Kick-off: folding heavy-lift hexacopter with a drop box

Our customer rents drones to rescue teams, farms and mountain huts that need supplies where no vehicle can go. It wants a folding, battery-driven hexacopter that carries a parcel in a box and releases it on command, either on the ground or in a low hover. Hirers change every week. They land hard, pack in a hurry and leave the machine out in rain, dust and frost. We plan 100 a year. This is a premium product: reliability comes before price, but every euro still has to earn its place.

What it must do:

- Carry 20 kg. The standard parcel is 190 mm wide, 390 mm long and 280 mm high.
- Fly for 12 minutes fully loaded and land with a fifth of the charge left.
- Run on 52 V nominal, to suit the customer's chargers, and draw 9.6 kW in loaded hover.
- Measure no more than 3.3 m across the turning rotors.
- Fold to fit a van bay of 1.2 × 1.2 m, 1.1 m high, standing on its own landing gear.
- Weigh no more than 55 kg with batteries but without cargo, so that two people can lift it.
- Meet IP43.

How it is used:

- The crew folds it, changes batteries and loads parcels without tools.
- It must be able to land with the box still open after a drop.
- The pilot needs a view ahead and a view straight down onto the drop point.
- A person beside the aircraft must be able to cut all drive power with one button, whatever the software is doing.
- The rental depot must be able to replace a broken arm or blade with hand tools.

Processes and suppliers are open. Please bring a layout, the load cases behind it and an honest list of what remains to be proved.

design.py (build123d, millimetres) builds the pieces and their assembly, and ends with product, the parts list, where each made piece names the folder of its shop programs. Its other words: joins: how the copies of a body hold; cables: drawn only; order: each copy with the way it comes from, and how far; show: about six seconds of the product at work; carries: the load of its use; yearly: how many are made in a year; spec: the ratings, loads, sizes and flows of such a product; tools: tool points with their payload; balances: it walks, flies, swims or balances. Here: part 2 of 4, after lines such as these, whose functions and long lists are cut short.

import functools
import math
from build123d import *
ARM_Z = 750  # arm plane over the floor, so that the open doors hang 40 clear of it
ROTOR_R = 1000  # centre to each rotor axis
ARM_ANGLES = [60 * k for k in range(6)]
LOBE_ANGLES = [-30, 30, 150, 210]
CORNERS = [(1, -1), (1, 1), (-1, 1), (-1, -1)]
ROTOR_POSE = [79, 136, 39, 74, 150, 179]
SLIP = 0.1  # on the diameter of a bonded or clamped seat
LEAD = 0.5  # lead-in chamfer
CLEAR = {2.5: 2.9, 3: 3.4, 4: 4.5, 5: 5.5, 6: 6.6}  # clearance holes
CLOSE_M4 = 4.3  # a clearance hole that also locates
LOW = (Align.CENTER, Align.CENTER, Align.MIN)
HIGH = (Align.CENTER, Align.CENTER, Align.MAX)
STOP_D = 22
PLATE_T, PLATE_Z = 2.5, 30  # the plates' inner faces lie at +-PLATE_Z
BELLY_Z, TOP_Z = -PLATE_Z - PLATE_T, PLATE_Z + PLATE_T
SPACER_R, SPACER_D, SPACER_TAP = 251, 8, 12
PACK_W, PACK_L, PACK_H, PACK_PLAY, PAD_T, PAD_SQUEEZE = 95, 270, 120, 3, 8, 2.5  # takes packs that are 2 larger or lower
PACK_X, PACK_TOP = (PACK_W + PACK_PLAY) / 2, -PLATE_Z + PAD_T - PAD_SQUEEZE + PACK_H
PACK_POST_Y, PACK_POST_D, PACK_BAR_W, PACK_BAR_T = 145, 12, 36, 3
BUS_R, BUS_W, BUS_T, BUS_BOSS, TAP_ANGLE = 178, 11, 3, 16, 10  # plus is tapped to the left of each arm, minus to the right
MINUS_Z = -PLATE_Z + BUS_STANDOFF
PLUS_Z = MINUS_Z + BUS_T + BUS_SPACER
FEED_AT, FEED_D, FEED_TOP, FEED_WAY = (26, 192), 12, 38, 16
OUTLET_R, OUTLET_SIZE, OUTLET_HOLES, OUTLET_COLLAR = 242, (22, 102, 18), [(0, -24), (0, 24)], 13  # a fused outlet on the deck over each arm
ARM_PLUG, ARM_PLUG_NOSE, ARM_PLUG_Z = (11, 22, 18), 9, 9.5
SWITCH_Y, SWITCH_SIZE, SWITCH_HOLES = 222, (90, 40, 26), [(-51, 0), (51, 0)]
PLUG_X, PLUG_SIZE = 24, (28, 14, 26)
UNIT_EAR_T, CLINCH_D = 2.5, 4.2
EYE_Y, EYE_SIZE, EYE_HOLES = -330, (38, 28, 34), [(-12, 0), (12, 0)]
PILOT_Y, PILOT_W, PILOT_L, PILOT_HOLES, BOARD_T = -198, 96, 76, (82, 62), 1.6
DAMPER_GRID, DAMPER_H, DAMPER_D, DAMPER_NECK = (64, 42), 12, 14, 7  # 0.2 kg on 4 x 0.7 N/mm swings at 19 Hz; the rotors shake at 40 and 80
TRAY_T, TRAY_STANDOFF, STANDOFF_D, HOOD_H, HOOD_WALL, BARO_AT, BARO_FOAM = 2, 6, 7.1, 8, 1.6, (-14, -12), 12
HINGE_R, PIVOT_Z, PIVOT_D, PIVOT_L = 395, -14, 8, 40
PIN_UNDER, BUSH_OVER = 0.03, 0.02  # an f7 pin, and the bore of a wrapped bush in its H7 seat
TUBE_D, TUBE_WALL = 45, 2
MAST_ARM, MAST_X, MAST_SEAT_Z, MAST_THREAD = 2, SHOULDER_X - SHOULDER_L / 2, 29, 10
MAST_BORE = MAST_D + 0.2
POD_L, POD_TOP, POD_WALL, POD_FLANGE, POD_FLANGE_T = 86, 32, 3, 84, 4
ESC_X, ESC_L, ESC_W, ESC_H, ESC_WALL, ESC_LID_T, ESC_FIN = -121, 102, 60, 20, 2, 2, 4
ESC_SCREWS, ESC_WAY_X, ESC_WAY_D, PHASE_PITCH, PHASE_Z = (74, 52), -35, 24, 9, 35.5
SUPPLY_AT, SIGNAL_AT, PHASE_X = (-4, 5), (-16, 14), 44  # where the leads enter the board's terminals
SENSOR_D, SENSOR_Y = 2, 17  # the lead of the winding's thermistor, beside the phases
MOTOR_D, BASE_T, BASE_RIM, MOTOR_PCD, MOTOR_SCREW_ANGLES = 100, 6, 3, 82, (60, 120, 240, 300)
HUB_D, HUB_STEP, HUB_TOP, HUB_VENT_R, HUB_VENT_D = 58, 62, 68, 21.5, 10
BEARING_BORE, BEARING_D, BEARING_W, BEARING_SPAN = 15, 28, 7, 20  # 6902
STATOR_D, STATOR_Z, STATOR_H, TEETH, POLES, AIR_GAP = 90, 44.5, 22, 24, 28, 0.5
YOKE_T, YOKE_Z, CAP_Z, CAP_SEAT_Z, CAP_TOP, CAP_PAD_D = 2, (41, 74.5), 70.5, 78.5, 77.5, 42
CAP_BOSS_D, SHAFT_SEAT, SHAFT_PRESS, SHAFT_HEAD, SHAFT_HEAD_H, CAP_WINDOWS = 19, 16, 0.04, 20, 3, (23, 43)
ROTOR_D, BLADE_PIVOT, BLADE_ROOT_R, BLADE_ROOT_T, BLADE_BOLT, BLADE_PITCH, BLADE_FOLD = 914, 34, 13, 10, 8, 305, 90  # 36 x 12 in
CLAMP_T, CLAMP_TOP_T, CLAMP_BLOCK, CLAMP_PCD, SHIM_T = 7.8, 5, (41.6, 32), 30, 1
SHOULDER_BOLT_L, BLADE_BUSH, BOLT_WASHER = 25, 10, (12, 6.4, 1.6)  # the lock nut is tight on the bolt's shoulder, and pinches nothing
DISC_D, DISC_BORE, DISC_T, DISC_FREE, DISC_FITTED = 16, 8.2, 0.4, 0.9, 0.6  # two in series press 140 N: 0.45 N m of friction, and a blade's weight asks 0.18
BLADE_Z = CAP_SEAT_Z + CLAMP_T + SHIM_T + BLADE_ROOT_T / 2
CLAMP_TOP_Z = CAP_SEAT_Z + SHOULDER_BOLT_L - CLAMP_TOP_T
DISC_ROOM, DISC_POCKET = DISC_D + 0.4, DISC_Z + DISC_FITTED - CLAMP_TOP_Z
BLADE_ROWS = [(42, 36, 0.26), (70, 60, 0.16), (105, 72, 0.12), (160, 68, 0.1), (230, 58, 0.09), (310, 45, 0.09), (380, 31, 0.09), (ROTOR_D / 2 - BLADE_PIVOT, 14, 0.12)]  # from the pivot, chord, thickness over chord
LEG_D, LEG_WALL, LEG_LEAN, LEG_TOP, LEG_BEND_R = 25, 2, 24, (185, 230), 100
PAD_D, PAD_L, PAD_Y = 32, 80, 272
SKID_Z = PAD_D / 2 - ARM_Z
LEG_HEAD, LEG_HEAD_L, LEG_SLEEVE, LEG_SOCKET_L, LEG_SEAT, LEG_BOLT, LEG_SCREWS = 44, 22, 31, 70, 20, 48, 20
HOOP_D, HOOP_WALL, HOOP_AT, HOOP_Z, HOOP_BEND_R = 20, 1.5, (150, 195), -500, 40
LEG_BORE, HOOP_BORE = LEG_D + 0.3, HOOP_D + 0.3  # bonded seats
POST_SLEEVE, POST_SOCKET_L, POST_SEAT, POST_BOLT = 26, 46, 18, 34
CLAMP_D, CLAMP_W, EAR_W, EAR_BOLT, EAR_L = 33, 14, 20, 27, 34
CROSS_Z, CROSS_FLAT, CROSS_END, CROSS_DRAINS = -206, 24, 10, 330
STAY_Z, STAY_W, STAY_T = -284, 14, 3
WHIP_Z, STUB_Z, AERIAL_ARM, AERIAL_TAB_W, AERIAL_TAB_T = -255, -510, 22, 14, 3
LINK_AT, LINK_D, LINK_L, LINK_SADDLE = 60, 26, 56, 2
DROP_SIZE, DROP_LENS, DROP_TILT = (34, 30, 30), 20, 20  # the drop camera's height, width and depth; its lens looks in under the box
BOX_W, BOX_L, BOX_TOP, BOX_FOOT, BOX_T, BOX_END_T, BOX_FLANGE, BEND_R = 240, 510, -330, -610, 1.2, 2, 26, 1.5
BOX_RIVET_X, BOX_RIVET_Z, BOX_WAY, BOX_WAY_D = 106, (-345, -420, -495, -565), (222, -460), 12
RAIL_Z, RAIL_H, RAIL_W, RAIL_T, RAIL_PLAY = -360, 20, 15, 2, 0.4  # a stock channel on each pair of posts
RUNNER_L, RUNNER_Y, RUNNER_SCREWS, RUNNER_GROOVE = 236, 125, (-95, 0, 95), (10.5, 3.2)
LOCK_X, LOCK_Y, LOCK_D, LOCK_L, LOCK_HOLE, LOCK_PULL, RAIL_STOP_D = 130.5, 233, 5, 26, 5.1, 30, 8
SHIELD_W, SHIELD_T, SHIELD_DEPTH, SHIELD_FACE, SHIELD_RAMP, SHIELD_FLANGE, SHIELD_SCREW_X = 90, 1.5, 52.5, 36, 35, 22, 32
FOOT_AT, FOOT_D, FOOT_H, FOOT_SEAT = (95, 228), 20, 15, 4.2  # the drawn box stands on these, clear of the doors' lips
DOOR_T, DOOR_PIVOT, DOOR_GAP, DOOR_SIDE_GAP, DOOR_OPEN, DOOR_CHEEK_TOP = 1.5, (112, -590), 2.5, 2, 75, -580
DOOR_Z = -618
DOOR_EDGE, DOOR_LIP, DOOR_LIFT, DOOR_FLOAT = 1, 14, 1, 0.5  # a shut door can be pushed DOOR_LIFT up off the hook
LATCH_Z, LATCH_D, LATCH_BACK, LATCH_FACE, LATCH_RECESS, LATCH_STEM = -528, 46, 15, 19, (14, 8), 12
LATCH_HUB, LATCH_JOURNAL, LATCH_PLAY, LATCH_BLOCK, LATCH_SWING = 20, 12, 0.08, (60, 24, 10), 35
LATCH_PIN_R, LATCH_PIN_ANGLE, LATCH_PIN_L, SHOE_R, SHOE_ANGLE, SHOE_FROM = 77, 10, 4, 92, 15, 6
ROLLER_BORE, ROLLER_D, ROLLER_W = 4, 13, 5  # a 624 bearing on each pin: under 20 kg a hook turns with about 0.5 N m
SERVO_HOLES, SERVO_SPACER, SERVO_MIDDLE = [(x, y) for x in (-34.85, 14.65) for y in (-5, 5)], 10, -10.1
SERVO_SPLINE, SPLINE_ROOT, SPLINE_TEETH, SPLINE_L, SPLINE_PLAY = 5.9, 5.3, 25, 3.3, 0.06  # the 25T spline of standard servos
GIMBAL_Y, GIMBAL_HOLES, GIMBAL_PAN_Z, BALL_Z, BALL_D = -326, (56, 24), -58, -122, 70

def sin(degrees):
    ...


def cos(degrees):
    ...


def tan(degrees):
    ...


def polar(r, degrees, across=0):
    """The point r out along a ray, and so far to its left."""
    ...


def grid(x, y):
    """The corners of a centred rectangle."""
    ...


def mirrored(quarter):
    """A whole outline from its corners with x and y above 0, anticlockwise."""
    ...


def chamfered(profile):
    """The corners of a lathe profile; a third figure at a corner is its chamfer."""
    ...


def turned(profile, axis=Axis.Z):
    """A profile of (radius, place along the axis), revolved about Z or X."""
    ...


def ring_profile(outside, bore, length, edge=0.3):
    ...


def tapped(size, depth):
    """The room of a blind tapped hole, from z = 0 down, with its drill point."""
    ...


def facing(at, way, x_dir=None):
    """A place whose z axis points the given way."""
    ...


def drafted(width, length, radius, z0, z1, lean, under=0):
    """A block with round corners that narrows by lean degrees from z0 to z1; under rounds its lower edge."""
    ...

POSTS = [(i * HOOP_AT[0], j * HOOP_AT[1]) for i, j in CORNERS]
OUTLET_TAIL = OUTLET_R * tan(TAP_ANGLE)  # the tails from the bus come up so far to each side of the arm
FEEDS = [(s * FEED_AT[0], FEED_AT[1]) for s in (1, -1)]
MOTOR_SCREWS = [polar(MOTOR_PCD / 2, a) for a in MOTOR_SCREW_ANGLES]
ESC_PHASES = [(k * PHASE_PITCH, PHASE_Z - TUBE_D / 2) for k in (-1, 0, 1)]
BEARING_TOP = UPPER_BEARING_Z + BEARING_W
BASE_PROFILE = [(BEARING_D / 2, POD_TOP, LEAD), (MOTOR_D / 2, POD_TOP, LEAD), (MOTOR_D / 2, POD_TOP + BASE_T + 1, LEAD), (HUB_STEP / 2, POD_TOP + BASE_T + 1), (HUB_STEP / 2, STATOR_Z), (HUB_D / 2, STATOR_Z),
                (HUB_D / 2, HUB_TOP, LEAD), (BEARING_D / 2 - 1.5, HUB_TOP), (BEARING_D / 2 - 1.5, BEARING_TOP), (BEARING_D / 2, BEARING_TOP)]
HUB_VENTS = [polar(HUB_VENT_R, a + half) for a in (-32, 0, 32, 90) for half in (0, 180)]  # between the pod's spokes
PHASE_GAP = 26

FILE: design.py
def spoked_windows(inner, outer, spokes, width, corner):
    """The windows of a ring between its spokes."""
    with BuildSketch() as windows:
        Circle(outer)
        Circle(inner, mode=Mode.SUBTRACT)
        for angle in spokes:
            with Locations(Rot(0, 0, angle)):
                Rectangle(outer + 1, width, align=(Align.MIN, Align.CENTER), mode=Mode.SUBTRACT)
        fillet(windows.vertices(), corner)
    return windows.sketch


def make_motor_base():
    windows = Pos(0, 0, POD_TOP) * spoked_windows(HUB_STEP / 2 + 2, MOTOR_D / 2 - BASE_RIM, MOTOR_SCREW_ANGLES, 11, 3.5)
    with BuildPart() as base:
        add(turned(BASE_PROFILE))
        extrude(windows, amount=BASE_T + 1, mode=Mode.SUBTRACT)
        with Locations((-MOTOR_D / 2, 0, POD_TOP)):
            Box(14, PHASE_GAP, BASE_T + 1, align=LOW, mode=Mode.SUBTRACT)  # the phase leads and the thermistor's come in here
        with Locations(*HUB_VENTS):
            Hole(HUB_VENT_D / 2)
        with Locations(*MOTOR_SCREWS):
            Hole(4 / 2)  # M4
    return base.part


YOKE_R = MOTOR_D / 2 - YOKE_T
CAP_PROFILE = [(SHAFT_SEAT / 2, BEARING_TOP), (CAP_BOSS_D / 2, BEARING_TOP), (CAP_BOSS_D / 2, CAP_Z), (YOKE_R - 0.03, CAP_Z, LEAD), (YOKE_R - 0.03, YOKE_Z[1]), (MOTOR_D / 2, YOKE_Z[1]),
               (MOTOR_D / 2, CAP_TOP, 1.5), (CAP_PAD_D / 2, CAP_TOP), (CAP_PAD_D / 2, CAP_SEAT_Z), (SHAFT_SEAT / 2, CAP_SEAT_Z, LEAD)]
CLAMP_SCREWS = [polar(CLAMP_PCD / 2, 45 + a) for a in range(0, 360, 90)]
CAP_SPOKES = range(30, 360, 60)  # the heads of the blade bolts lie in two of the windows


def make_rotor_cap():
    windows = Pos(0, 0, CAP_Z) * spoked_windows(*CAP_WINDOWS, CAP_SPOKES, 6, 3.5)
    with BuildPart() as cap:
        add(turned(CAP_PROFILE))
        extrude(windows, amount=CAP_TOP - CAP_Z, mode=Mode.SUBTRACT)
        with Locations(*CLAMP_SCREWS):
            Hole(4 / 2)  # M4
    return cap.part


SHAFT_END, SHAFT_TAP = POD_TOP + 0.3, 14
SHAFT_PROFILE = [(0, SHAFT_END), (BEARING_BORE / 2, SHAFT_END, LEAD), (BEARING_BORE / 2, BEARING_TOP + 1), ((SHAFT_SEAT + SHAFT_PRESS) / 2, BEARING_TOP + 1, 0.3), ((SHAFT_SEAT + SHAFT_PRESS) / 2, CAP_SEAT_Z),
                 ((SHAFT_HEAD - SLIP / 2) / 2, CAP_SEAT_Z), ((SHAFT_HEAD - SLIP / 2) / 2, CAP_SEAT_Z + SHAFT_HEAD_H, LEAD), (0, CAP_SEAT_Z + SHAFT_HEAD_H)]


def make_motor_shaft():
    hole = tapped(6, SHAFT_TAP)
    with BuildPart() as shaft:
        add(turned(SHAFT_PROFILE))
        with Locations(facing((0, 0, SHAFT_END), (0, 0, -1))):
            add(hole, mode=Mode.SUBTRACT)
    return shaft.part


INNER_SPACER = ring_profile(18.5, BEARING_BORE + SLIP, BEARING_SPAN)
OUTER_SPACER = ring_profile(BEARING_D - SLIP, 25, BEARING_SPAN)


def make_inner_spacer():
    return turned(INNER_SPACER)


def make_outer_spacer():
    return turned(OUTER_SPACER)


# ======== Rotor
def clamp_outline():
    with BuildSketch() as outline:
        SlotCenterToCenter(2 * BLADE_PIVOT, 2 * BLADE_ROOT_R)
        Polygon(*mirrored([(BLADE_PIVOT, BLADE_ROOT_R), (CLAMP_BLOCK[0] / 2, CLAMP_BLOCK[1] / 2)]), align=None)
        with Locations(*CLAMP_SCREWS):
            Circle(CLEAR[4] / 2, mode=Mode.SUBTRACT)
    return outline.sketch


def make_blade_hub():
    outline = clamp_outline()
    with BuildPart() as hub:
        extrude(outline, amount=CLAMP_TOP_Z - CAP_SEAT_Z)
        with Locations(*[(s * (CLAMP_BLOCK[0] / 2 + 20), 0, CLAMP_T) for s in (1, -1)]):
            Box(40, 40, 20, align=LOW, mode=Mode.SUBTRACT)  # the blades fold until they meet the block between
        Hole(SHAFT_HEAD / 2)
        with Locations((BLADE_PIVOT, 0), (-BLADE_PIVOT, 0)):
            Hole(BLADE_BOLT / 2)  # H7
    return hub.part


def make_blade_clamp():
    outline = clamp_outline()
    with BuildPart() as clamp:
        extrude(outline, amount=CLAMP_TOP_T)
        Hole(SHAFT_HEAD / 2 - 2)
        with Locations((BLADE_PIVOT, 0), (-BLADE_PIVOT, 0)):
            Hole(BLADE_BOLT / 2)  # H7
            Cylinder(DISC_ROOM / 2, DISC_POCKET, align=LOW, mode=Mode.SUBTRACT)  # for the disc springs
    return clamp.part


def blade_section(x, chord, thick, hand, twist):
    """A cambered section at x from the pivot; its leading edge points to hand * y."""
    def point(u, side):
        half = 5 * thick * (0.2969 * u ** 0.5 - 0.126 * u - 0.3516 * u ** 2 + 0.2843 * u ** 3 - 0.1015 * u ** 4) + 0.25 * u / chord
        y, z = (0.36 - u) * chord, (side * half + 0.14 * u * (1 - u) - 0.03) * chord
        return Vector(x, hand * (y * cos(twist) - z * sin(twist)), y * sin(twist) + z * cos(twist))
    along = [1, 0.8, 0.6, 0.4, 0.22, 0.09, 0.02]
    points = [*(point(u, 1) for u in along), point(0, 0), *(point(u, -1) for u in along[::-1])]
    return Wire([Edge.make_spline(points, parameters=list(range(len(points)))), Edge.make_line(points[-1], points[0])])


def blade(hand):
    """A bought carbon blade, about its pivot; hand 1 lifts when it turns anticlockwise."""
    shank = 24
    sections = [blade_section(shank - 2, 2 * BLADE_ROOT_R - 2, 0.34, hand, 0)]
    for x, chord, thick in BLADE_ROWS:
        twist = math.degrees(math.atan(BLADE_PITCH / (2 * math.pi * (x + BLADE_PIVOT))))
        sections.append(blade_section(x, chord, thick, hand, min(twist, (x - shank) / 2.4)))
    with BuildPart() as part:
        with BuildSketch():
            Circle(BLADE_ROOT_R)
            Rectangle(shank, 2 * BLADE_ROOT_R, align=(Align.MIN, Align.CENTER))
            Circle(BLADE_BUSH / 2, mode=Mode.SUBTRACT)
        extrude(amount=BLADE_ROOT_T / 2, both=True)
        add(Solid.make_loft(sections))
    return part.part


# ======== Landing gear and cradle
def leg_way(i, j):
    return Vector(i * sin(LEG_LEAN) * cos(45), j * sin(LEG_LEAN) * sin(45), -cos(LEG_LEAN))


def leg_at(i, j, z):
    """Where the axis of the leg at that corner passes the height z."""
    return Vector(i * LEG_TOP[0], j * LEG_TOP[1], BELLY_Z) + leg_way(i, j) * ((BELLY_Z - z) / cos(LEG_LEAN))


def leg_side(i, j):
    """Level, and square to the leg."""
    return Vector(i, -j, 0).normalized()


def leg_clamp_place(i, j, z, toward, face):
    """A clamp on a leg: its ears point toward, and the screw comes from the side of face."""
    down = leg_way(i, j)
    ears = (Vector(toward) - down * down.dot(Vector(toward))).normalized()
    normal = ears.cross(down)
    return facing(leg_at(i, j, z), ears.cross(normal if normal.dot(Vector(face)) > 0 else -normal), ears)


CROSS_CLAMPS = [leg_clamp_place(i, j, CROSS_Z, (-i, 0, 0), (0, -j, 0)) for i, j in CORNERS]  # the tubes lie inboard, out of the camera's view
STAY_CLAMPS = [leg_clamp_place(i, j, STAY_Z, (-i, -j, 0), leg_side(i, j)) for i, j in CORNERS]
STUB_CLAMPS = [leg_clamp_place(i, j, STUB_Z, (i, j, 0), -leg_side(i, j)) for i, j in CORNERS]
WHIP_CLAMP = leg_clamp_place(1, -1, WHIP_Z, (1, -1, 0), -leg_side(1, -1))
EAR = Pos(EAR_BOLT, EAR_W / 2, 0) * Rot(-90, 0, 0)  # where the screw bears on a clamp's ear
CROSS_SPAN = 2 * (CROSS_CLAMPS[0] * EAR).position.X
STAY_BOLT_Z = (STAY_CLAMPS[0] * EAR).position.Z
STAY_L = ((STAY_CLAMPS[0] * Pos(EAR_BOLT, 0, 0)).position - Vector(*POSTS[0], STAY_BOLT_Z)).length


def bent_tube(corners, radius, d, wall):
    with BuildPart() as tube:
        with BuildLine() as path:
            FilletPolyline(*corners, radius=radius)
        with BuildSketch(Plane(corners[0], z_dir=corners[1] - corners[0])):
            Circle(d / 2)
            Circle(d / 2 - wall, mode=Mode.SUBTRACT)
        sweep(path=path.line)
    return tube.part


LEG_ORIGIN = Vector(leg_at(1, 1, SKID_Z).X, 0, SKID_Z)
LEG_PATH = [p - LEG_ORIGIN for p in (leg_at(1, -1, BELLY_Z) + leg_way(1, -1) * LEG_SEAT, leg_at(1, -1, SKID_Z), leg_at(1, 1, SKID_Z), leg_at(1, 1, BELLY_Z) + leg_way(1, 1) * LEG_SEAT)]
LEG_HOLES = [(leg_at(1, j, BELLY_Z) + leg_way(1, j) * LEG_BOLT - LEG_ORIGIN, leg_side(1, j), CLEAR[5]) for j in (-1, 1)]
HOOP_ORIGIN = Vector(HOOP_AT[0], 0, HOOP_Z)
HOOP_PATH = [Vector(0, j * HOOP_AT[1], z) for j, z in ((-1, BELLY_Z - POST_SEAT - HOOP_Z), (-1, 0), (1, 0), (1, BELLY_Z - POST_SEAT - HOOP_Z))]
HOOP_HOLES = [*[(Vector(0, j * HOOP_AT[1], z - HOOP_Z), way, CLEAR[5]) for j in (-1, 1) for z, way in ((BELLY_Z - POST_BOLT, Vector(1, 0, 0)), (STAY_BOLT_Z, leg_side(1, j)), (RAIL_Z, Vector(1, 0, 0)))],
              (Vector(0, LINK_AT, 0), Vector(1, 0, 0), CLEAR[4])]


def cross_drilled(tube, holes, through):
    with BuildPart() as part:
        add(tube)
        for at, way, d in holes:
            with Locations(facing(at, way)):
                Cylinder(d / 2, through + 2, mode=Mode.SUBTRACT)
    return part.part


def make_leg():
    return cross_drilled(bent_tube(LEG_PATH, LEG_BEND_R, LEG_D, LEG_WALL), LEG_HOLES, LEG_D)


def make_cradle_hoop():
    return cross_drilled(bent_tube(HOOP_PATH, HOOP_BEND_R, HOOP_D, HOOP_WALL), HOOP_HOLES, HOOP_D)


LEG_SOCKET_PROFILE = [(0, 11), (0, -LEG_SEAT), (LEG_BORE / 2, -LEG_SEAT), (LEG_BORE / 2, -LEG_SOCKET_L, LEAD), (LEG_SLEEVE / 2, -LEG_SOCKET_L, 1), (LEG_SLEEVE / 2, -LEG_HEAD_L), (LEG_HEAD / 2, -LEG_HEAD_L, 1), (LEG_HEAD / 2, 11)]
LEG_TAP = 10.5


def make_leg_socket():
    seat, hole = Plane(Rot(0, LEG_LEAN, 0)), tapped(4, LEG_TAP)
    with BuildPart() as socket:
        add(turned(LEG_SOCKET_PROFILE))
        split(bisect_by=seat, keep=Keep.BOTTOM)
        with Locations(*[seat.location * Pos(x, y) for x, y in grid(LEG_SCREWS, LEG_SCREWS)]):
            add(hole, mode=Mode.SUBTRACT)
        with Locations((0, 0, -LEG_BOLT)):
            Cylinder(CLEAR[5] / 2, LEG_HEAD, rotation=(90, 0, 0), mode=Mode.SUBTRACT)
    return socket.part


POST_SOCKET_PROFILE = [(0, 0), (0, -POST_SEAT), (HOOP_BORE / 2, -POST_SEAT), (HOOP_BORE / 2, -POST_SOCKET_L, LEAD), (POST_SLEEVE / 2, -POST_SOCKET_L, 1), (POST_SLEEVE / 2, 0, LEAD)]


def make_cradle_socket():
    with BuildPart() as socket:
        add(turned(POST_SOCKET_PROFILE))
        Hole(6 / 2)  # M6
        with Locations((0, 0, -POST_BOLT)):
            Cylinder(CLEAR[5] / 2, POST_SLEEVE + 2, rotation=(0, 90, 0), mode=Mode.SUBTRACT)
    return socket.part


CLAMP_SLIT = 1.2


def make_leg_clamp():
    with BuildPart() as clamp:
        with BuildSketch() as outline:
            Circle(CLAMP_D / 2)
            RectangleRounded(EAR_L, EAR_W, 2, align=(Align.MIN, Align.CENTER))
            fillet([v for v in outline.vertices() if 1 < v.X < CLAMP_D / 2 and abs(v.Y) > 1], 3.2)
            Circle((LEG_D + SLIP) / 2, mode=Mode.SUBTRACT)
            Rectangle(EAR_L, CLAMP_SLIT, align=(Align.MIN, Align.CENTER), mode=Mode.SUBTRACT)
        extrude(amount=CLAMP_W / 2, both=True)
        with Locations(facing((EAR_BOLT, 0, 0), (0, 1, 0))):
            Cylinder(CLEAR[5] / 2, EAR_W, align=LOW, mode=Mode.SUBTRACT)
            Cylinder(5 / 2, EAR_W, align=HIGH, mode=Mode.SUBTRACT)  # M5
    return clamp.part


def make_cross_tube():
    half, wide = CROSS_SPAN / 2 + CROSS_END, math.pi * (HOOP_D - HOOP_WALL) / 2 + HOOP_WALL
    round_end = half - CROSS_FLAT - 1.2 * HOOP_D
    with BuildPart() as tube:
        for wall, mode in ((0, Mode.ADD), (HOOP_WALL, Mode.SUBTRACT)):
            across, thick = HOOP_D - 2 * wall, max(2 * (HOOP_WALL - wall), 0.1)
            with BuildSketch(Plane.YZ):
                Circle(across / 2)
            extrude(amount=round_end, both=True, mode=mode)
            for s in (1, -1):  # the ends are pressed shut
                with BuildSketch(Plane.YZ.offset(s * round_end)):
                    SlotOverall(across + 0.01, across)
                with BuildSketch(Plane.YZ.offset(s * (half - CROSS_FLAT))):
                    SlotOverall(wide - 2 * wall, thick)
                loft(mode=mode)
        for s in (1, -1):
            with BuildSketch(Plane.YZ.offset(s * half)):
                SlotOverall(wide, 2 * HOOP_WALL)
            extrude(amount=-s * CROSS_FLAT)
        with GridLocations(CROSS_SPAN, 0, 2, 1):
            Hole(CLEAR[5] / 2)
        with GridLocations(CROSS_DRAINS, 0, 2, 1):
            Cylinder(CLEAR[3] / 2, HOOP_D, align=HIGH, mode=Mode.SUBTRACT)  # drains
    return tube.part


def strap(span, width, thick, holes):
    """A flat link with round ends and a hole in each."""
    with BuildPart() as link:
        with BuildSketch():
            with Locations((span / 2, 0)):
                SlotCenterToCenter(span, width)
            for x, d in zip((0, span), holes):
                with Locations((x, 0)):
                    Circle(d / 2, mode=Mode.SUBTRACT)
        extrude(amount=thick)
    return link.part


def make_cradle_stay():
    return strap(STAY_L, STAY_W, STAY_T, (CLEAR[5], CLEAR[5]))


def make_aerial_tab():
    return strap(AERIAL_ARM, AERIAL_TAB_W, AERIAL_TAB_T, (CLEAR[5], CLEAR[4]))


def pad_section():
    with BuildSketch() as section:
        Circle(PAD_D / 2)
        Circle(LEG_D / 2, mode=Mode.SUBTRACT)
        with Locations((0, 4)):
            Rectangle(PAD_D, PAD_D, align=(Align.CENTER, Align.MIN), mode=Mode.SUBTRACT)
    return section.sketch


def make_skid_pad():
    section = pad_section()
    with BuildPart() as pad:
        extrude(section, amount=PAD_L / 2, both=True)
    return pad.part


# ======== Drop box
BOX_H = BOX_TOP - BOX_FOOT
BOX_INSIDE = BOX_L / 2 - BOX_END_T  # the end walls' inner faces
RUNNER_SCREW_Y = [j * RUNNER_Y + y for j in (-1, 1) for y in RUNNER_SCREWS]
BOX_SIDE_HOLES = [*[(y, RAIL_Z, CLOSE_M4) for y in RUNNER_SCREW_Y], *[(j * BOX_WAY[0], BOX_WAY[1], BOX_WAY_D) for j in (-1, 1)]]  # y, z, diameter
BOX_FLANGE_HOLES = [*[(BOX_RIVET_X, z, 4.2) for z in BOX_RIVET_Z], (*DOOR_PIVOT, CLEAR[5])]  # x, z, diameter


def channel(width, height, thick, length):
    """A bent U along z, its back on x = 0 and its legs toward -x."""
    with BuildPart() as part:
        with BuildSketch():
            RectangleRounded(3 * height, width, BEND_R + thick, align=(Align.MAX, Align.CENTER))
            with Locations((-thick, 0)):
                RectangleRounded(3 * height, width - 2 * thick, BEND_R, align=(Align.MAX, Align.CENTER), mode=Mode.SUBTRACT)
            Rectangle(height, width, align=(Align.MAX, Align.CENTER), mode=Mode.INTERSECT)
        extrude(amount=length)
    return part.part


def make_box_side():
    with BuildPart() as side:
        add(channel(2 * BOX_INSIDE, BOX_FLANGE, BOX_T, BOX_H))
        for y, z, d in BOX_SIDE_HOLES:
            with Locations(facing((0, y, z - BOX_FOOT), (1, 0, 0))):
                Hole(d / 2)
        for x, z, d in BOX_FLANGE_HOLES:
            with Locations(facing((x - BOX_W / 2, 0, z - BOX_FOOT), (0, 1, 0))):
                Hole(d / 2)
    return side.part


RAIL_X = HOOP_AT[0] - HOOP_D / 2  # the rail's back, on the posts
RUNNER_W, RUNNER_H = RAIL_X - RAIL_T - RAIL_PLAY - BOX_W / 2, RAIL_H - 2 * RAIL_T - RAIL_PLAY
RAIL_STOP_Y = -RUNNER_Y - RUNNER_L / 2 - RAIL_STOP_D / 2
RAIL_HOLES = [(LOCK_Y, LOCK_HOLE), (RAIL_STOP_Y, CLEAR[4])]  # through both flanges


def make_box_rail():  # x runs from its back toward the box
    with BuildPart() as rail:
        with BuildSketch(Plane.XZ):
            Rectangle(RAIL_W, RAIL_H, align=(Align.MIN, Align.CENTER))
            with Locations((RAIL_T, 0)):
                Rectangle(RAIL_W, RAIL_H - 2 * RAIL_T, align=(Align.MIN, Align.CENTER), mode=Mode.SUBTRACT)
        extrude(amount=BOX_L / 2, both=True)
        with Locations(*[facing((0, j * HOOP_AT[1], 0), (1, 0, 0)) for j in (-1, 1)]):
            Hole(CLEAR[5] / 2)
        for y, d in RAIL_HOLES:
            with Locations((RAIL_X - LOCK_X, y, 0)):
                Hole(d / 2)
    return rail.part


RUNNER_LOCK = (LOCK_Y - RUNNER_Y, LOCK_X - BOX_W / 2)


def make_box_runner():  # z runs out from the box's side
    with BuildPart() as runner:
        with BuildSketch() as outline:
            Rectangle(RUNNER_L, RUNNER_H)
            chamfer(outline.vertices(), 2)  # leads into the rail
            with Locations(*[(x, 0) for x in RUNNER_SCREWS]):
                Circle(4 / 2, mode=Mode.SUBTRACT)  # M4
        extrude(amount=RUNNER_W)
        with Locations((0, 0, RUNNER_W)):
            Box(RUNNER_L, *RUNNER_GROOVE, align=HIGH, mode=Mode.SUBTRACT)  # passes the heads of the rail's bolts
        with Locations(facing((RUNNER_LOCK[0], 0, RUNNER_LOCK[1]), (0, 1, 0))):
            Hole(CLEAR[5] / 2)
    return runner.part


SHIELD_RISE = SHIELD_DEPTH - SHIELD_T
SHIELD_TOP = SHIELD_FACE / 2 + SHIELD_RISE / tan(SHIELD_RAMP)
SHIELD_LINE = [(y, z + SHIELD_T / 2) for y, z in ((-SHIELD_FACE / 2 - SHIELD_FLANGE, SHIELD_RISE), (-SHIELD_FACE / 2, SHIELD_RISE), (-SHIELD_FACE / 2, 0),
                                                  (SHIELD_FACE / 2, 0), (SHIELD_TOP, SHIELD_RISE), (SHIELD_TOP + SHIELD_FLANGE, SHIELD_RISE))]
SHIELD_EDGE = 8  # from the end of a flange to its screws
SHIELD_SCREWS = [(s * SHIELD_SCREW_X, y) for y in (SHIELD_LINE[0][0] + SHIELD_EDGE, SHIELD_LINE[-1][0] - SHIELD_EDGE) for s in (-1, 1)]


def make_servo_guard():  # its ramp leads a parcel down past the servo, and its face stops the parcel from sliding
    with BuildPart() as guard:
        with BuildSketch(Plane.YZ):
            with BuildLine():
                FilletPolyline(*SHIELD_LINE, radius=BEND_R + SHIELD_T / 2)
            trace(line_width=SHIELD_T)
        extrude(amount=SHIELD_W / 2, both=True)
        with Locations(*SHIELD_SCREWS):
            Cylinder(CLEAR[4] / 2, SHIELD_DEPTH, align=LOW, mode=Mode.SUBTRACT)
    return guard.part


END_FOOT = DOOR_Z + DOOR_T + DOOR_LIFT  # the doors shut against this edge


def make_box_end():
    with BuildPart() as end:
        with BuildSketch() as face:
            Rectangle(BOX_W, BOX_TOP - END_FOOT, align=(Align.CENTER, Align.MIN))
            fillet(face.vertices().group_by(Axis.Y)[-1], 3)
            fillet(face.vertices().group_by(Axis.Y)[0], BOX_W / 2 - DOOR_PIVOT[0])  # the doors swing round these corners
            for x, z, d in [*BOX_FLANGE_HOLES, *[(-x, z, d) for x, z, d in BOX_FLANGE_HOLES], (0, LATCH_Z, LATCH_JOURNAL + 1), 
                            *[(x, LATCH_Z + y, CLEAR[3]) for x, y in SERVO_HOLES], *[(x, LATCH_Z + y, CLEAR[4]) for x, y in SHIELD_SCREWS]]:
                with Locations((x, z - END_FOOT)):
                    Circle(d / 2, mode=Mode.SUBTRACT)
        extrude(amount=BOX_END_T)
    return end.part


DOOR_HALF = BOX_L / 2 + DOOR_GAP + DOOR_T  # over the cheeks
DOOR_X = BOX_W / 2 + DOOR_SIDE_GAP + DOOR_T  # over the side
DOOR_RELIEF, DOOR_PIVOT_D = 2, 8
DOOR_BEND = BEND_R + DOOR_T
DOOR_SHUT = -round(math.degrees(DOOR_LIFT / (DOOR_PIVOT[0] - DOOR_EDGE - DOOR_BEND)), 2)
# The side's top edge meets the box when the door is wide open.
DOOR_SIDE_TOP = DOOR_PIVOT[1] + ((DOOR_X - DOOR_T - DOOR_PIVOT[0]) * cos(DOOR_OPEN) - (BOX_W / 2 - DOOR_PIVOT[0]) - 0.05) / sin(DOOR_OPEN)
CHEEK_FROM, CHEEK_X = DOOR_EDGE + DOOR_BEND + DOOR_RELIEF, DOOR_X - DOOR_BEND - DOOR_RELIEF
DOOR_CHEEK = [(CHEEK_FROM, DOOR_Z + DOOR_BEND), (CHEEK_X, DOOR_Z + DOOR_BEND), *chamfered([(CHEEK_X, DOOR_Z), (CHEEK_X, DOOR_CHEEK_TOP, 3), (CHEEK_FROM, DOOR_CHEEK_TOP, 3), (CHEEK_FROM, DOOR_Z)])[1:-1]]
LATCH_PIN = (LATCH_PIN_R * sin(LATCH_PIN_ANGLE), LATCH_Z - LATCH_PIN_R * cos(LATCH_PIN_ANGLE))
DOOR_HOLES = [(*DOOR_PIVOT, DOOR_PIVOT_D + 0.3), (*LATCH_PIN, STANDOFF_D)]
DOOR_FEET = [(FOOT_AT[0], j * FOOT_AT[1]) for j in (-1, 1)]


def make_door():
    flat = DOOR_HALF - DOOR_BEND
    trough = channel(2 * DOOR_HALF, DOOR_BEND, DOOR_T, CHEEK_X - CHEEK_FROM)
    with BuildPart() as door:
        with BuildSketch(Plane.XZ):  # the side, the floor and the lip that stiffens its free edge
            with BuildLine():
                FilletPolyline((DOOR_X - DOOR_T / 2, DOOR_SIDE_TOP - DOOR_Z), (DOOR_X - DOOR_T / 2, DOOR_T / 2), (DOOR_EDGE + DOOR_T / 2, DOOR_T / 2), (DOOR_EDGE + DOOR_T / 2, -DOOR_LIP), radius=BEND_R + DOOR_T / 2)
            trace(line_width=DOOR_T)
        extrude(amount=flat - DOOR_RELIEF, both=True)
        with Locations(facing((CHEEK_FROM, 0, 0), (1, 0, 0), (0, 0, -1))):
            add(trough)
        for offset_y in (DOOR_HALF - DOOR_T, -DOOR_HALF):
            with BuildSketch(Plane.XZ.offset(offset_y)):
                Polygon(*[(x, z - DOOR_Z) for x, z in DOOR_CHEEK], align=None)
                for x, z, d in DOOR_HOLES:
                    with Locations((x, z - DOOR_Z)):
                        Circle(d / 2, mode=Mode.SUBTRACT)
            extrude(amount=DOOR_T)
        with Locations(*DOOR_FEET):
            Hole(CLEAR[4] / 2)
    return door.part


DOOR_BUSH_L = DOOR_GAP + DOOR_T + DOOR_FLOAT
DOOR_BUSH = [(2.6, 0), (7, 0), (7, DOOR_GAP - DOOR_FLOAT), (DOOR_PIVOT_D / 2, DOOR_GAP - DOOR_FLOAT), (DOOR_PIVOT_D / 2, DOOR_BUSH_L, 0.2), (2.6, DOOR_BUSH_L)]


def make_door_bush():
    return turned(DOOR_BUSH)


# z runs out from the box's end wall, and y up
BLOCK_Z = -BOX_END_T - LATCH_BLOCK[2]
SPLINE_TOP = BLOCK_Z - SERVO_SPACER - 2.5 + 15.4
SPLINE_SEAT, LATCH_END, LATCH_SHOULDER = SPLINE_ROOT + 0.1, SPLINE_TOP - SPLINE_L, 0.5


def make_latch_block():  # carries the hook's load, so that the servo only turns it
    with BuildPart() as block:
        with BuildSketch():
            with Locations((SERVO_MIDDLE, 0)):
                RectangleRounded(*LATCH_BLOCK[:2], 3)
            Circle(LATCH_JOURNAL / 2, mode=Mode.SUBTRACT)
            with Locations(*SERVO_HOLES):
                Circle(CLEAR[3] / 2, mode=Mode.SUBTRACT)
        extrude(amount=LATCH_BLOCK[2])
    return block.part


def spline_outline(play=0):
    return [polar(((SPLINE_ROOT if k % 2 else SERVO_SPLINE) + play) / 2, 180 * k / SPLINE_TEETH) for k in range(2 * SPLINE_TEETH)]


def latch_shoe():
    """An arc about the hook's axis: it swings out from under both doors' rollers without lifting them."""
    with BuildSketch() as shoe:
        Circle(SHOE_R)
        Circle(LATCH_PIN_R + ROLLER_D / 2, mode=Mode.SUBTRACT)
        Polygon((0, 0), polar(2 * SHOE_R, -90 - SHOE_ANGLE), polar(2 * SHOE_R, SHOE_ANGLE - 90), align=None, mode=Mode.INTERSECT)
        fillet(shoe.vertices(), 2)
    return shoe.sketch


def make_latch_hook():
    shoe = latch_shoe()
    with BuildPart() as hook:
        with BuildSketch(Plane.XY.offset(LATCH_BACK)) as outline:
            Circle(LATCH_D / 2)
            Rectangle(LATCH_STEM, SHOE_R - 2, align=(Align.CENTER, Align.MAX))
            add(shoe)
            fillet([v for v in outline.vertices() if abs(abs(v.X) - LATCH_STEM / 2) < 0.01], 4.2)
        extrude(amount=LATCH_FACE - LATCH_BACK)
        extrude(Pos(0, 0, SHOE_FROM) * shoe, amount=LATCH_BACK - SHOE_FROM)
        journal = (LATCH_JOURNAL - LATCH_PLAY) / 2
        add(turned([(0, LATCH_END), (journal, LATCH_END, 0.2), (journal, LATCH_SHOULDER), (LATCH_HUB / 2, LATCH_SHOULDER), (LATCH_HUB / 2, LATCH_BACK), (0, LATCH_BACK)]))
        with Locations((0, 0, LATCH_FACE)):
            CounterBoreHole(CLEAR[3] / 2, LATCH_RECESS[0] / 2, LATCH_RECESS[1])
        with BuildSketch(Plane.XY.offset(SPLINE_TOP)):
            Circle(SPLINE_SEAT / 2)
            Polygon(*spline_outline(SPLINE_PLAY), align=None)
        extrude(amount=-SPLINE_L, mode=Mode.SUBTRACT)
    return hook.part


# ======== Standard parts
CAP_HEADS = {2.5: (4.5, 2.5, 2), 3: (5.5, 3, 2.5), 4: (7, 4, 3), 5: (8.5, 5, 4), 6: (10, 6, 5)}  # ISO 4762: across, high, key
BUTTON_HEADS = {2.5: (4.7, 1.4, 1.5), 3: (5.7, 1.65, 2), 4: (7.6, 2.2, 2.5), 5: (9.5, 2.75, 3), 6: (10.5, 3.3, 4)}  # ISO 7380
LOCK_NUTS = {3: (5.5, 2.4, 4), 4: (7, 3.2, 5), 5: (8, 4.7, 6.2), 6: (10, 5.2, 7)}  # ISO 10511: across flats, hexagon's height, whole height


@functools.cache
def make_screw(standard, d, length):
    across, high, key = (CAP_HEADS if standard == "ISO4762" else BUTTON_HEADS)[d]
    with BuildPart() as screw:
        with BuildSketch(Plane.XZ):
            with BuildLine():
                Polyline((0, high), (0, -length), (0.38 * d, -length), (d / 2, 0.12 * d - length), (d / 2, 0), (across / 2, 0))
                if standard == "ISO4762":
                    Polyline((across / 2, 0), (across / 2, 0.9 * high), (0.45 * across, high), (0, high))
                else:
                    Line((across / 2, 0), (across / 2, 0.15 * high))
                    RadiusArc((across / 2, 0.15 * high), (0.62 * key, high), -0.55 * across)
                    Line((0.62 * key, high), (0, high))
            make_face()
        revolve(axis=Axis.Z)
        with BuildSketch(Plane.XY.offset(high)):
            RegularPolygon(key / 2, 6, major_radius=False)
        extrude(amount=-0.55 * high, mode=Mode.SUBTRACT)
    return screw.part


def make_nut(d, flats, high, whole=0):
    with BuildPart() as nut:
        with BuildSketch():
            RegularPolygon(flats / 2, 6, major_radius=False)
        extrude(amount=high)
        if whole:
            with Locations((0, 0, high)):
                Cone(0.47 * flats, 0.4 * flats, whole - high, align=LOW)
        Hole(d / 2)
    return nut.part


def make_sleeve(outside, bore, length):
    """Washers, spacers, bushes and bearing rings."""
    return turned([(bore / 2, 0), (outside / 2, 0), (outside / 2, length), (bore / 2, length)])


def make_hex_post(length, stud):
    """An M4 hexagon standoff, with a stud below or tapped through."""
    with BuildPart() as standoff:
        with BuildSketch():
            RegularPolygon(3.5, 6, major_radius=False)
        extrude(amount=length)
        if stud:
            Cylinder(2, stud, align=HIGH)
        with Locations((0, 0, length)):
            Hole(2, min(length - 2, 10) if stud else length)
    return standoff.part

def make_thumb_screw(d, length):  # DIN 464
    head, high, rim = {4: (16, 9.5, 3.5), 5: (20, 11.5, 4)}[d]
    with BuildPart() as screw:
        add(turned([(0, -length), (d / 2, -length, LEAD), (d / 2, 0), (d, 0), (d, high - rim), (head / 2, high - rim, LEAD), (head / 2, high, LEAD), (0, high)]))
        with Locations((0, 0, high - rim / 2)):
            with PolarLocations(head / 2, 24):
                Box(0.8, 0.8, rim, rotation=(0, 0, 45), mode=Mode.SUBTRACT)
    return screw.part


def make_rivet():
    grip = BOX_END_T + BOX_T
    return turned([(1.2, 1.7), (1.2, -grip - 4), (2.2, -grip - 4), (2.9, -grip - 1.6), (2, -grip), (2, 0), (4.2, 0), (4.2, 0.6), (2.7, 1.4)])


def make_grommet(hole, bore, panel):
    lip = hole / 2 + 1.5
    return turned([(bore / 2, -2), (lip, -2, 0.8), (lip, 0), (hole / 2, 0), (hole / 2, panel), (lip, panel), (lip, panel + 2, 0.8), (bore / 2, panel + 2)])


def make_lead_sleeve():
    r = ESC_WAY_D / 2
    return turned([(r - 2, -9), (r, -9, LEAD), (r, 0), (r + 1.5, 0), (r + 1.5, 1), (r - 2, 1)])


def make_shoulder_bolt():  # ISO 7379; z = 0 is the end of the shoulder
    r, long = (BLADE_BOLT - PIN_UNDER) / 2, SHOULDER_BOLT_L
    with BuildPart() as bolt:
        add(turned([(0, -11), (3, -11, 0.6), (3, -2.6), (2.3, -2.6), (2.3, 0), (r, 0, 0.2), (r, long - 2), (3.75, long - 2), (3.75, long), (6.5, long), (6.5, long + 5.5, LEAD), (0, long + 5.5)]))
        with BuildSketch(Plane.XY.offset(long + 5.5)):
            RegularPolygon(4 / 2, 6, major_radius=False)
        extrude(amount=-3.3, mode=Mode.SUBTRACT)
    return bolt.part


def make_disc_spring():  # unloaded; z = 0 is the top of its inner edge
    return turned([(DISC_D / 2, -DISC_FREE), (DISC_D / 2, DISC_T - DISC_FREE), (DISC_BORE / 2, 0), (DISC_BORE / 2, -DISC_T)])


def make_lock_pin():  # its two locking balls are left out
    with BuildPart() as pin:
        add(turned([(0, -LOCK_L), (LOCK_D / 2, -LOCK_L, 0.8), (LOCK_D / 2, 0), (4.5, 0), (4.5, 2), (3, 2), (3, 18.5, LEAD), (0, 18.5)]))
        with BuildSketch(Plane.XY.offset(2)):
            SlotOverall(32, 12, rotation=90)
        extrude(amount=13)
    return pin.part


def make_box_foot():
    return turned([(CLOSE_M4 / 2, 0), (CLOSE_M4 / 2, -FOOT_SEAT), (4.5, -FOOT_SEAT), (4.5, -FOOT_H), (8.5, -FOOT_H, 1), (FOOT_D / 2, 0)])


def make_clinch_nut():
    return turned([(1.5, -0.9), (CLINCH_D / 2, -0.9), (CLINCH_D / 2, 0), (3.15, 0), (3.15, 1.5), (1.5, 1.5)])


def make_root_plug():
    with BuildPart() as plug:
        add(turned([(0, 0), (0, -8), (MAST_THREAD / 2, -8, 0.6), (MAST_THREAD / 2, 0, 0.6)]))  # the thread's 1:16 taper is left out
        with BuildSketch():
            RegularPolygon(5 / 2, 6, major_radius=False)
        extrude(amount=-4, mode=Mode.SUBTRACT)
    return plug.part


LUG_T, LUG_L, LUG_TUBE = 1.7, 19, 7


def make_cable_lug():
    with BuildPart() as lug:
        with BuildSketch():
            with Locations((4, 0)):
                SlotCenterToCenter(8, 10)
            Circle(5.3 / 2, mode=Mode.SUBTRACT)
        extrude(amount=LUG_T)
        with BuildSketch(Plane.YZ.offset(9)):
            with Locations((0, LUG_TUBE / 2)):
                Circle(LUG_TUBE / 2 - 0.05)
        extrude(amount=LUG_L - 9)
    return lug.part


def make_lug_wrap():
    """Self-amalgamating tape, wound over a lug with its screw and nut, and onto the ring and the lead."""
    with BuildPart() as wrap:
        add(turned([(0, -12), (BUS_BOSS / 2 + 1.5, -12, 3.5), (BUS_BOSS / 2 + 1.5, 6.5, 2), (0, 6.5)]))
        with Locations((4, 0, LUG_TUBE / 2)):
            Box(LUG_L, 13, LUG_TUBE + 3, align=(Align.MIN, Align.CENTER, Align.CENTER))
            Cylinder(6 / 2, LUG_L, rotation=(0, 90, 0), align=LOW, mode=Mode.SUBTRACT)
        with Locations((6, 0, 0)):
            Box(LUG_L - 6, 10, LUG_TUBE, align=(Align.MIN, Align.CENTER, Align.MIN), mode=Mode.SUBTRACT)
        with BuildSketch():
            with Locations((4, 0)):
                SlotCenterToCenter(8, 10)
        extrude(amount=4.6, mode=Mode.SUBTRACT)
        Cylinder(5, 10.5, align=HIGH, mode=Mode.SUBTRACT)
        with BuildSketch():
            with Locations((-BUS_R, 0)):
                Circle(BUS_R + BUS_W / 2)
                Circle(BUS_R - BUS_W / 2, mode=Mode.SUBTRACT)
            Circle(BUS_BOSS / 2)
        extrude(amount=-BUS_T, mode=Mode.SUBTRACT)
    return wrap.part


def make_screw_cap():
    return turned([(0, 3), (5, 3), (5, 0), (7, 0), (7, 4.5, 1), (0, 4.5)])


# ======== Bought units
def make_stator():
    with BuildPart() as core:
        with BuildSketch(Plane.XY.offset(STATOR_Z)):
            Circle(STATOR_D / 2)
            Circle(STATOR_D / 2 - 1.5, mode=Mode.SUBTRACT)
            with PolarLocations(STATOR_D / 2, TEETH, start_angle=180 / TEETH):
                Rectangle(6, 2.4, mode=Mode.SUBTRACT)  # slot mouths
            with PolarLocations(STATOR_D / 2 - 7, TEETH):
                Rectangle(12, 4)
            Circle(HUB_D / 2 + 4)
            Circle(HUB_D / 2 + 0.02, mode=Mode.SUBTRACT)
        extrude(amount=STATOR_H)
    return core.part


def make_winding():
    inner, long = HUB_D / 2 + 4.5, 9
    with BuildPart() as coil:
        with BuildSketch(Plane.YZ.offset(inner)):
            RectangleRounded(8.4, STATOR_H + 6, 3)
            Rectangle(4, STATOR_H, mode=Mode.SUBTRACT)
        extrude(amount=long)
    with BuildPart() as winding:
        with Locations(*[Pos(0, 0, STATOR_Z + STATOR_H / 2) * Rot(0, 0, 360 * k / TEETH) for k in range(TEETH)]):
            add(coil.part)
        with Locations((0, 0, STATOR_Z - 4.5)):
            add(make_sleeve(2 * inner + 10, 2 * inner + 3, 2.5))  # the coils' links and star point
    return winding.part


def make_magnet_ring():
    with BuildPart() as ring:
        with Locations((0, 0, YOKE_Z[0])):
            add(make_sleeve(MOTOR_D, 2 * YOKE_R, YOKE_Z[1] - YOKE_Z[0]))
        with BuildSketch(Plane.XY.offset(STATOR_Z)):
            with PolarLocations(STATOR_D / 2 + AIR_GAP + 1.5, POLES):
                Rectangle(3, 8.6)
        extrude(amount=STATOR_H)
    return ring.part


ESC_BOARD_Z = ESC_WALL + 2
ESC_BOARD, SUPPLY_Z, SIGNAL_Z = (-20, 46, 42), 12, 14  # from, to and width; heights of the leads in the case


def make_speed_controller():
    """Varnished board beside the cable entry: MOSFETs under it on a thermal pad, and on it capacitors, screw terminals and three keyed sockets."""
    start, end, width = ESC_BOARD
    top = ESC_BOARD_Z + BOARD_T
    with BuildPart() as board:
        with Locations(((start + end) / 2, 0, ESC_WALL)):
            Box(end - start - 4, width - 2, ESC_BOARD_Z - ESC_WALL, align=LOW)
        with Locations(((start + end) / 2, 0, ESC_BOARD_Z)):
            Box(end - start, width, BOARD_T, align=LOW)
        with Locations(*[(20, 13.5 * k, top + 6) for k in (-1, 0, 1)]):
            Cylinder(6.2, 22, rotation=(0, 90, 0))
        with Locations(*[(SIGNAL_AT[0] + 3, s * SIGNAL_AT[1], top) for s in (-1, 1)], (PHASE_X - 3, SENSOR_Y, top)):
            Box(6, 8, SIGNAL_Z + 2.5 - top, align=LOW)
        terminals = [*[(SUPPLY_AT[0] + 4.5, s * SUPPLY_AT[1], 8) for s in (-1, 1)], *[(PHASE_X - 4.5, y, 7) for y, _ in ESC_PHASES]]
        for x, y, wide in terminals:
            with Locations((x, y, top)):
                Box(9, wide, 12, align=LOW)
                with Locations((0, 0, 12)):
                    Hole(2, 1)  # the clamping screw
    return board.part


def unit_case(size, holes, fins=0):
    """A closed case standing on z = 0; the holes are M3 in its underside, or lie in two ears beside it."""
    with BuildPart() as case:
        with BuildSketch():
            RectangleRounded(*size[:2], 3)
        extrude(amount=size[2])
        chamfer(case.faces().sort_by(Axis.Z)[-1].edges(), 1)
        if fins:
            with Locations((0, 0, size[2])):
                with GridLocations(5, 0, fins, 1):
                    Box(3, size[1], 8, mode=Mode.SUBTRACT)
        if holes[1][0] > size[0] / 2:
            with BuildSketch():
                SlotCenterToCenter(2 * holes[1][0], 9)
                with Locations(*holes):
                    Circle(CLEAR[3] / 2, mode=Mode.SUBTRACT)
            extrude(amount=UNIT_EAR_T)
        else:
            with Locations(*holes):
                Cylinder(3 / 2, 7, align=LOW, mode=Mode.SUBTRACT)
    return case.part


def make_main_switch():
    with BuildPart() as switch:
        add(unit_case(SWITCH_SIZE, SWITCH_HOLES))
        with BuildSketch(Plane.XY.offset(FEED_TOP - TOP_Z)):  # output terminals
            with Locations(*[(x, y - SWITCH_Y + 6) for x, y in FEEDS]):
                SlotCenterToCenter(12, 16, rotation=90)
            with Locations(*[(x, y - SWITCH_Y) for x, y in FEEDS]):
                Circle(CLEAR[5] / 2, mode=Mode.SUBTRACT)
        extrude(amount=3)
        with BuildSketch(Plane.XY.offset(SWITCH_SIZE[2])):  # keyed sockets for the packs
            with Locations((PLUG_X, 0), (-PLUG_X, 0)):
                Trapezoid(PLUG_SIZE[0] - 4, PLUG_SIZE[1] - 4, 75)
        extrude(amount=-12, mode=Mode.SUBTRACT)
    return switch.part


def make_battery_plug():
    with BuildPart() as plug:
        with BuildSketch():
            RectangleRounded(*PLUG_SIZE[:2], 3)
        extrude(amount=PLUG_SIZE[2])
        with BuildSketch():
            Trapezoid(PLUG_SIZE[0] - 4, PLUG_SIZE[1] - 4, 75)
        extrude(amount=-11)
    return plug.part


def arm_plug_nose():
    with BuildSketch() as nose:
        Trapezoid(ARM_PLUG[1] - 3, ARM_PLUG[0] - 3, 75, rotation=90)  # keyed
    return nose.sketch


ARM_SOCKET = facing((-OUTLET_SIZE[0] / 2, 0, ARM_PLUG_Z), (-1, 0, 0), (0, 0, 1))


def make_arm_outlet():
    """A fuse and two screw terminals under a lid, and a socket that faces the middle of the aircraft."""
    socket = ARM_SOCKET * arm_plug_nose()
    with BuildPart() as outlet:
        add(unit_case(OUTLET_SIZE, OUTLET_HOLES))
        extrude(socket, amount=-ARM_PLUG_NOSE - 1, mode=Mode.SUBTRACT)
        with Locations((0, -OUTLET_TAIL), (0, OUTLET_TAIL)):
            Cylinder(OUTLET_COLLAR / 2, PLATE_T, align=HIGH)  # lines the hole in the deck
            Cylinder(4, 10, mode=Mode.SUBTRACT)
    return outlet.part


def make_arm_plug():
    nose = arm_plug_nose()
    with BuildPart() as plug:
        with BuildSketch():
            RectangleRounded(*ARM_PLUG[:2], 2)
        extrude(amount=ARM_PLUG[2])
        extrude(nose, amount=-ARM_PLUG_NOSE)
    return plug.part


def make_battery():
    with BuildPart() as pack:
        with BuildSketch():
            RectangleRounded(PACK_W, PACK_L, 6)
        extrude(amount=PACK_H)
        fillet(pack.faces().sort_by(Axis.Z)[-1].edges(), 3)
        with Locations(*[(0, s * (PACK_L / 2 - 30), PACK_H) for s in (1, -1)]):
            Box(40, 24, 24, mode=Mode.SUBTRACT)  # finger holds
    return pack.part


def make_nose_camera():
    with BuildPart() as camera:
        add(unit_case(EYE_SIZE, EYE_HOLES))
        with Locations(facing((0, -EYE_SIZE[1] / 2, EYE_SIZE[2] / 2 + 3), (0, -1, 0))):
            Cylinder(9, 5, align=LOW)
            with Locations((0, 0, 5)):
                Hole(6.5, 1.5)
    return camera.part


def make_damper():
    """A hollow silicone ball whose lips are pulled through the deck and the tray."""
    neck, lip, top = DAMPER_NECK / 2, DAMPER_NECK / 2 + 1.5, DAMPER_H + TRAY_T
    with BuildPart() as damper:
        with BuildSketch(Plane.XZ):
            with BuildLine():
                Polyline((lip, 0), (neck, 0), (neck, -PLATE_T), (lip, -PLATE_T), (neck, -PLATE_T - 1.5), (2, -PLATE_T - 1.5), (2, 1.5))
                ThreePointArc((2, 1.5), (DAMPER_D / 2 - 1.2, DAMPER_H / 2), (2, DAMPER_H - 1.5))
                Polyline((2, DAMPER_H - 1.5), (2, top + 1.5), (neck, top + 1.5), (lip, top), (neck, top), (neck, DAMPER_H), (lip, DAMPER_H))
                ThreePointArc((lip, DAMPER_H), (DAMPER_D / 2, DAMPER_H / 2), (lip, 0))
            make_face()
        revolve(axis=Axis.Z)
    return damper.part


def make_stop_button():
    return turned([(0, -28), (9, -28), (9, -14), (STOP_D / 2, -14), (STOP_D / 2, 0), (22, 0), (22, 5, 2), (13, 5), (12, 2), (10, 2), (10, 4.5, 1), (0, 4.5)])


def make_satellite_aerial():
    with BuildPart() as aerial:
        add(turned([(MAST_BORE / 2, -12), (8, -12, 1), (8, 0), (25, 2, 1), (25, 14, 4), (0, 15), (0, 0), (MAST_BORE / 2, 0)]))
        with BuildSketch(Plane.XY.offset(13)):
            Polygon((-3, -6), (0, -19), (3, -6), align=None)  # this rib is set toward the nose while the bond is wet
        extrude(amount=2.5)
    return aerial.part


def side_mounted(profile, neck=1):
    """A round unit along x, with a tapped M4 boss that stands on z = 0."""
    r = max(p[0] for p in profile)
    with BuildPart() as unit:
        with Locations((0, 0, r + neck)):
            add(turned(profile, Axis.X))
        Cylinder(5.5, r, align=LOW)
        Cylinder(4 / 2, 8, align=LOW, mode=Mode.SUBTRACT)
    return unit.part


WHIP = [(0, -10), (8, -10, 1), (8, 22, 1), (5, 22), (5, 34), (7, 34, 1), (6, 175, 3), (0, 175)]
STUB = [(0, -10), (7, -10, 1), (7, 10), (10, 10, 1), (10, 56, 4), (0, 56)]
LINK = [(0, -LINK_L / 2), (LINK_D / 2 - 3, -LINK_L / 2, 2), (LINK_D / 2 - 3, -12), (LINK_D / 2, -12, 1), (LINK_D / 2, LINK_L / 2, 3), (0, LINK_L / 2)]


def make_payload_connector():
    with BuildPart() as connector:
        add(side_mounted(LINK, 1 + LINK_SADDLE))
        with Locations((0, 0, LINK_SADDLE - HOOP_D / 2)):
            Cylinder(HOOP_D / 2, LINK_D, rotation=(90, 0, 0), mode=Mode.SUBTRACT)  # sits on the rail
    return connector.part


def make_drop_camera():  # x points up, and z away from the rail
    with BuildPart() as camera:
        Box(*DROP_SIZE, align=LOW)
        chamfer(camera.faces().sort_by(Axis.Z)[-1].edges(), 2)
        with Locations(facing((-DROP_SIZE[0] / 2, 0, DROP_LENS), (-cos(DROP_TILT), 0, -sin(DROP_TILT)))):
            Cylinder(7, 12)
            with Locations((0, 0, 6)):
                Hole(5, 1.5)
        Cylinder(4 / 2, 8, align=LOW, mode=Mode.SUBTRACT)
        with Locations((0, 0, LINK_SADDLE - HOOP_D / 2)):
            Cylinder(HOOP_D / 2, DROP_SIZE[1], rotation=(90, 0, 0), mode=Mode.SUBTRACT)  # sits on the rail
    return camera.part


def make_gimbal_base():
    with BuildPart() as base:
        with Locations(*grid(*GIMBAL_HOLES)):
            Cylinder(4, 10, align=HIGH)
            with Locations((0, 0, -17)):
                Sphere(7)  # dampers
        with Locations((0, 0, -8), (0, 0, -22)):
            add(drafted(GIMBAL_HOLES[0] + 16, GIMBAL_HOLES[1] + 16, 8, 0, -4, 0))
        with Locations((0, 0, -26)):
            add(turned([(0, 0), (0, GIMBAL_PAN_Z + 34), (6, GIMBAL_PAN_Z + 34), (6, GIMBAL_PAN_Z + 26), (22, GIMBAL_PAN_Z + 26, 1), (22, -14, 3), (16, -14), (16, 0)]))
        with Locations(*grid(*GIMBAL_HOLES)):
            Hole(4 / 2, 8)
    return base.part


BALL_FLAT = 30  # the ball's flat toward the tilt motor


def make_gimbal_yoke():
    top, side = GIMBAL_PAN_Z - 0.3, BALL_FLAT + 0.3
    with BuildPart() as yoke:
        with Locations((0, 0, top)):
            add(turned([(0, 8), (0, -12), (21, -12, 3), (21, 0), (5.95, 0), (5.95, 8)]))
        with BuildSketch(Plane.XZ):
            with BuildLine():
                arm = FilletPolyline((0, top - 7), (side + 13, top - 7), (side + 13, BALL_Z), radius=30)
                offset(arm, 4.5, side=Side.BOTH)
            make_face()
        extrude(amount=10, both=True)
        with Locations((side, 0, BALL_Z)):
            add(turned([(0, -8), (5.95, -8), (5.95, 0), (16, 0), (16, 20, 3), (0, 20)], Axis.X))
    return yoke.part


def make_gimbal_camera():
    with BuildPart() as ball:
        Sphere(BALL_D / 2)
        split(bisect_by=Plane.YZ.offset(BALL_FLAT), keep=Keep.BOTTOM)
        with Locations(facing((BALL_FLAT, 0, 0), (1, 0, 0))):
            Hole(6, 8)
        with Locations(facing((0, -BALL_D / 2, 0), (0, -1, 0))):
            Hole(22, 11)
    return ball.part


def make_servo_case():  # standard servo: 40.4 x 20, ears on z = 0
    with BuildPart() as case:
        with Locations((SERVO_MIDDLE, 0, 10)):
            Box(40.4, 20, 36.7, align=HIGH)
        fillet(case.edges().filter_by(Axis.Z), 1)
        with BuildSketch():
            with Locations((SERVO_MIDDLE, 0)):
                RectangleRounded(54.5, 20, 1.6)
            with Locations(*SERVO_HOLES):
                Circle(3.6 / 2, mode=Mode.SUBTRACT)
        extrude(amount=2.5)
        with Locations((0, 0, 10)):
            Cylinder(6.5, 1.6, align=LOW)
            with Locations((-8, 0)):
                Cylinder(5, 1.6, align=LOW)
        with Locations((0, 0, 11.6)):
            Hole(SERVO_SPLINE / 2 + 0.03, 6)
    return case.part


def make_servo_output():
    with BuildPart() as output:
        with Locations((0, 0, 11.6)):
            Cylinder(SERVO_SPLINE / 2, 6, align=HIGH)
        with BuildSketch(Plane.XY.offset(11.6)):
            Polygon(*spline_outline(), align=None)
        extrude(amount=3.8)
        with Locations((0, 0, 15.4)):
            Hole(3 / 2, 5.4)  # M3
    return output.part


# ======== Where everything stands
BODY = Pos(0, 0, ARM_Z)
FLIP = Rot(180, 0, 0)
ARMS = [BODY * Rot(0, 0, a) for a in ARM_ANGLES]
HINGES = [arm * Pos(HINGE_R, 0, 0) for arm in ARMS]
PODS = [arm * Pos(ROTOR_R, 0, 0) for arm in ARMS]
ESCS = [pod * Pos(ESC_X, 0, TUBE_D / 2) for pod in PODS]
LAMPS = [pod * Pos(POD_L / 2, 0, 0) * Rot(0, 90, 0) for pod in PODS]
ROTORS = [pod * Rot(0, 0, pose - a) for pod, pose, a in zip(PODS, ROTOR_POSE, ARM_ANGLES)]
BLADES = [rotor * Rot(0, 0, a) * Pos(BLADE_PIVOT, 0, BLADE_Z) for rotor in ROTORS for a in (0, 180)]
SIDES = [BODY, BODY * Rot(0, 0, 180)]
ENDS = [BODY * facing((0, j * BOX_L / 2, LATCH_Z), (0, j, 0), (-j, 0, 0)) for j in (-1, 1)]  # outside the box's front and rear walls, on the latch's axis
SERVOS = [end * Pos(0, 0, SPLINE_TOP - 15.4) for end in ENDS]
LEG_SOCKETS = [BODY * facing(leg_at(i, j, BELLY_Z), (0, 0, 1), (i, j, 0)) * Rot(0, -LEG_LEAN, 0) for i, j in CORNERS]
LEG_CLAMPS = [BODY * place for place in (*CROSS_CLAMPS, *STAY_CLAMPS, WHIP_CLAMP)]
STAYS = [BODY * facing((clamp * EAR).position, leg_side(i, j), (-i, -j, 0)) for clamp, (i, j) in zip(STAY_CLAMPS, CORNERS)]
TABS = [BODY * clamp * EAR for clamp in (WHIP_CLAMP, *STUB_CLAMPS[:2])]
AERIALS = [tab * Pos(AERIAL_ARM, 0, 0) * FLIP for tab in TABS]
GIMBAL = BODY * Pos(0, GIMBAL_Y, BELLY_Z)
BALL = GIMBAL * Pos(0, 0, BALL_Z)
LINK_PLACE, DROP_PLACE = [side * facing((HOOP_AT[0] + HOOP_D / 2 - LINK_SADDLE, LINK_AT, HOOP_Z), (1, 0, 0), (0, 0, 1)) for side in SIDES]  # at the same hole in each rail
BUS_LUGS = [BODY * Rot(0, 0, a + s * TAP_ANGLE) * Pos(BUS_R, 0, z + BUS_T) for s, z in ((-1, MINUS_Z), (1, PLUS_Z)) for a in ARM_ANGLES]
OUTLETS = [arm * Pos(OUTLET_R, 0, TOP_Z) for arm in ARMS]
BLADE_BOLTS = [blade * Pos(0, 0, CAP_SEAT_Z + SHOULDER_BOLT_L - BLADE_Z) for blade in BLADES]  # at the end of each bolt's shoulder
CANOPY_SCREWS = [polar(SPACER_R, a) for a in LOBE_ANGLES]
MASTS = [hinge * Pos(MAST_X, 0, MAST_SEAT_Z) for hinge in HINGES]  # the seat on each root
PACK_BAR_Z = PACK_TOP + PACK_BAR_T


def each(places, *offsets):
    return [place * offset for place in places for offset in offsets]


def on(points, z, turn=Rot()):
    """Places over points of the body's plan."""
    return [BODY * Pos(x, y, z) * turn for x, y in points]


def sideways(x, y, z):
    """A place whose z axis points away from the plane y = 0."""
    return facing((x, y, z), (0, math.copysign(1, y), 0), (1, 0, 0))


def along_rails(x, ys, way=1):
    """Places on the left rail's middle, then on the right one's, whose z axis points outward, or with way = -1 inward."""
    return [BODY * facing((i * x, y, RAIL_Z), (i * way, 0, 0), (0, 1, 0)) for i in (1, -1) for y in ys]


def through_rails(y, z, turn=Rot()):
    return on([(LOCK_X, y), (-LOCK_X, y)], RAIL_Z + z, turn)
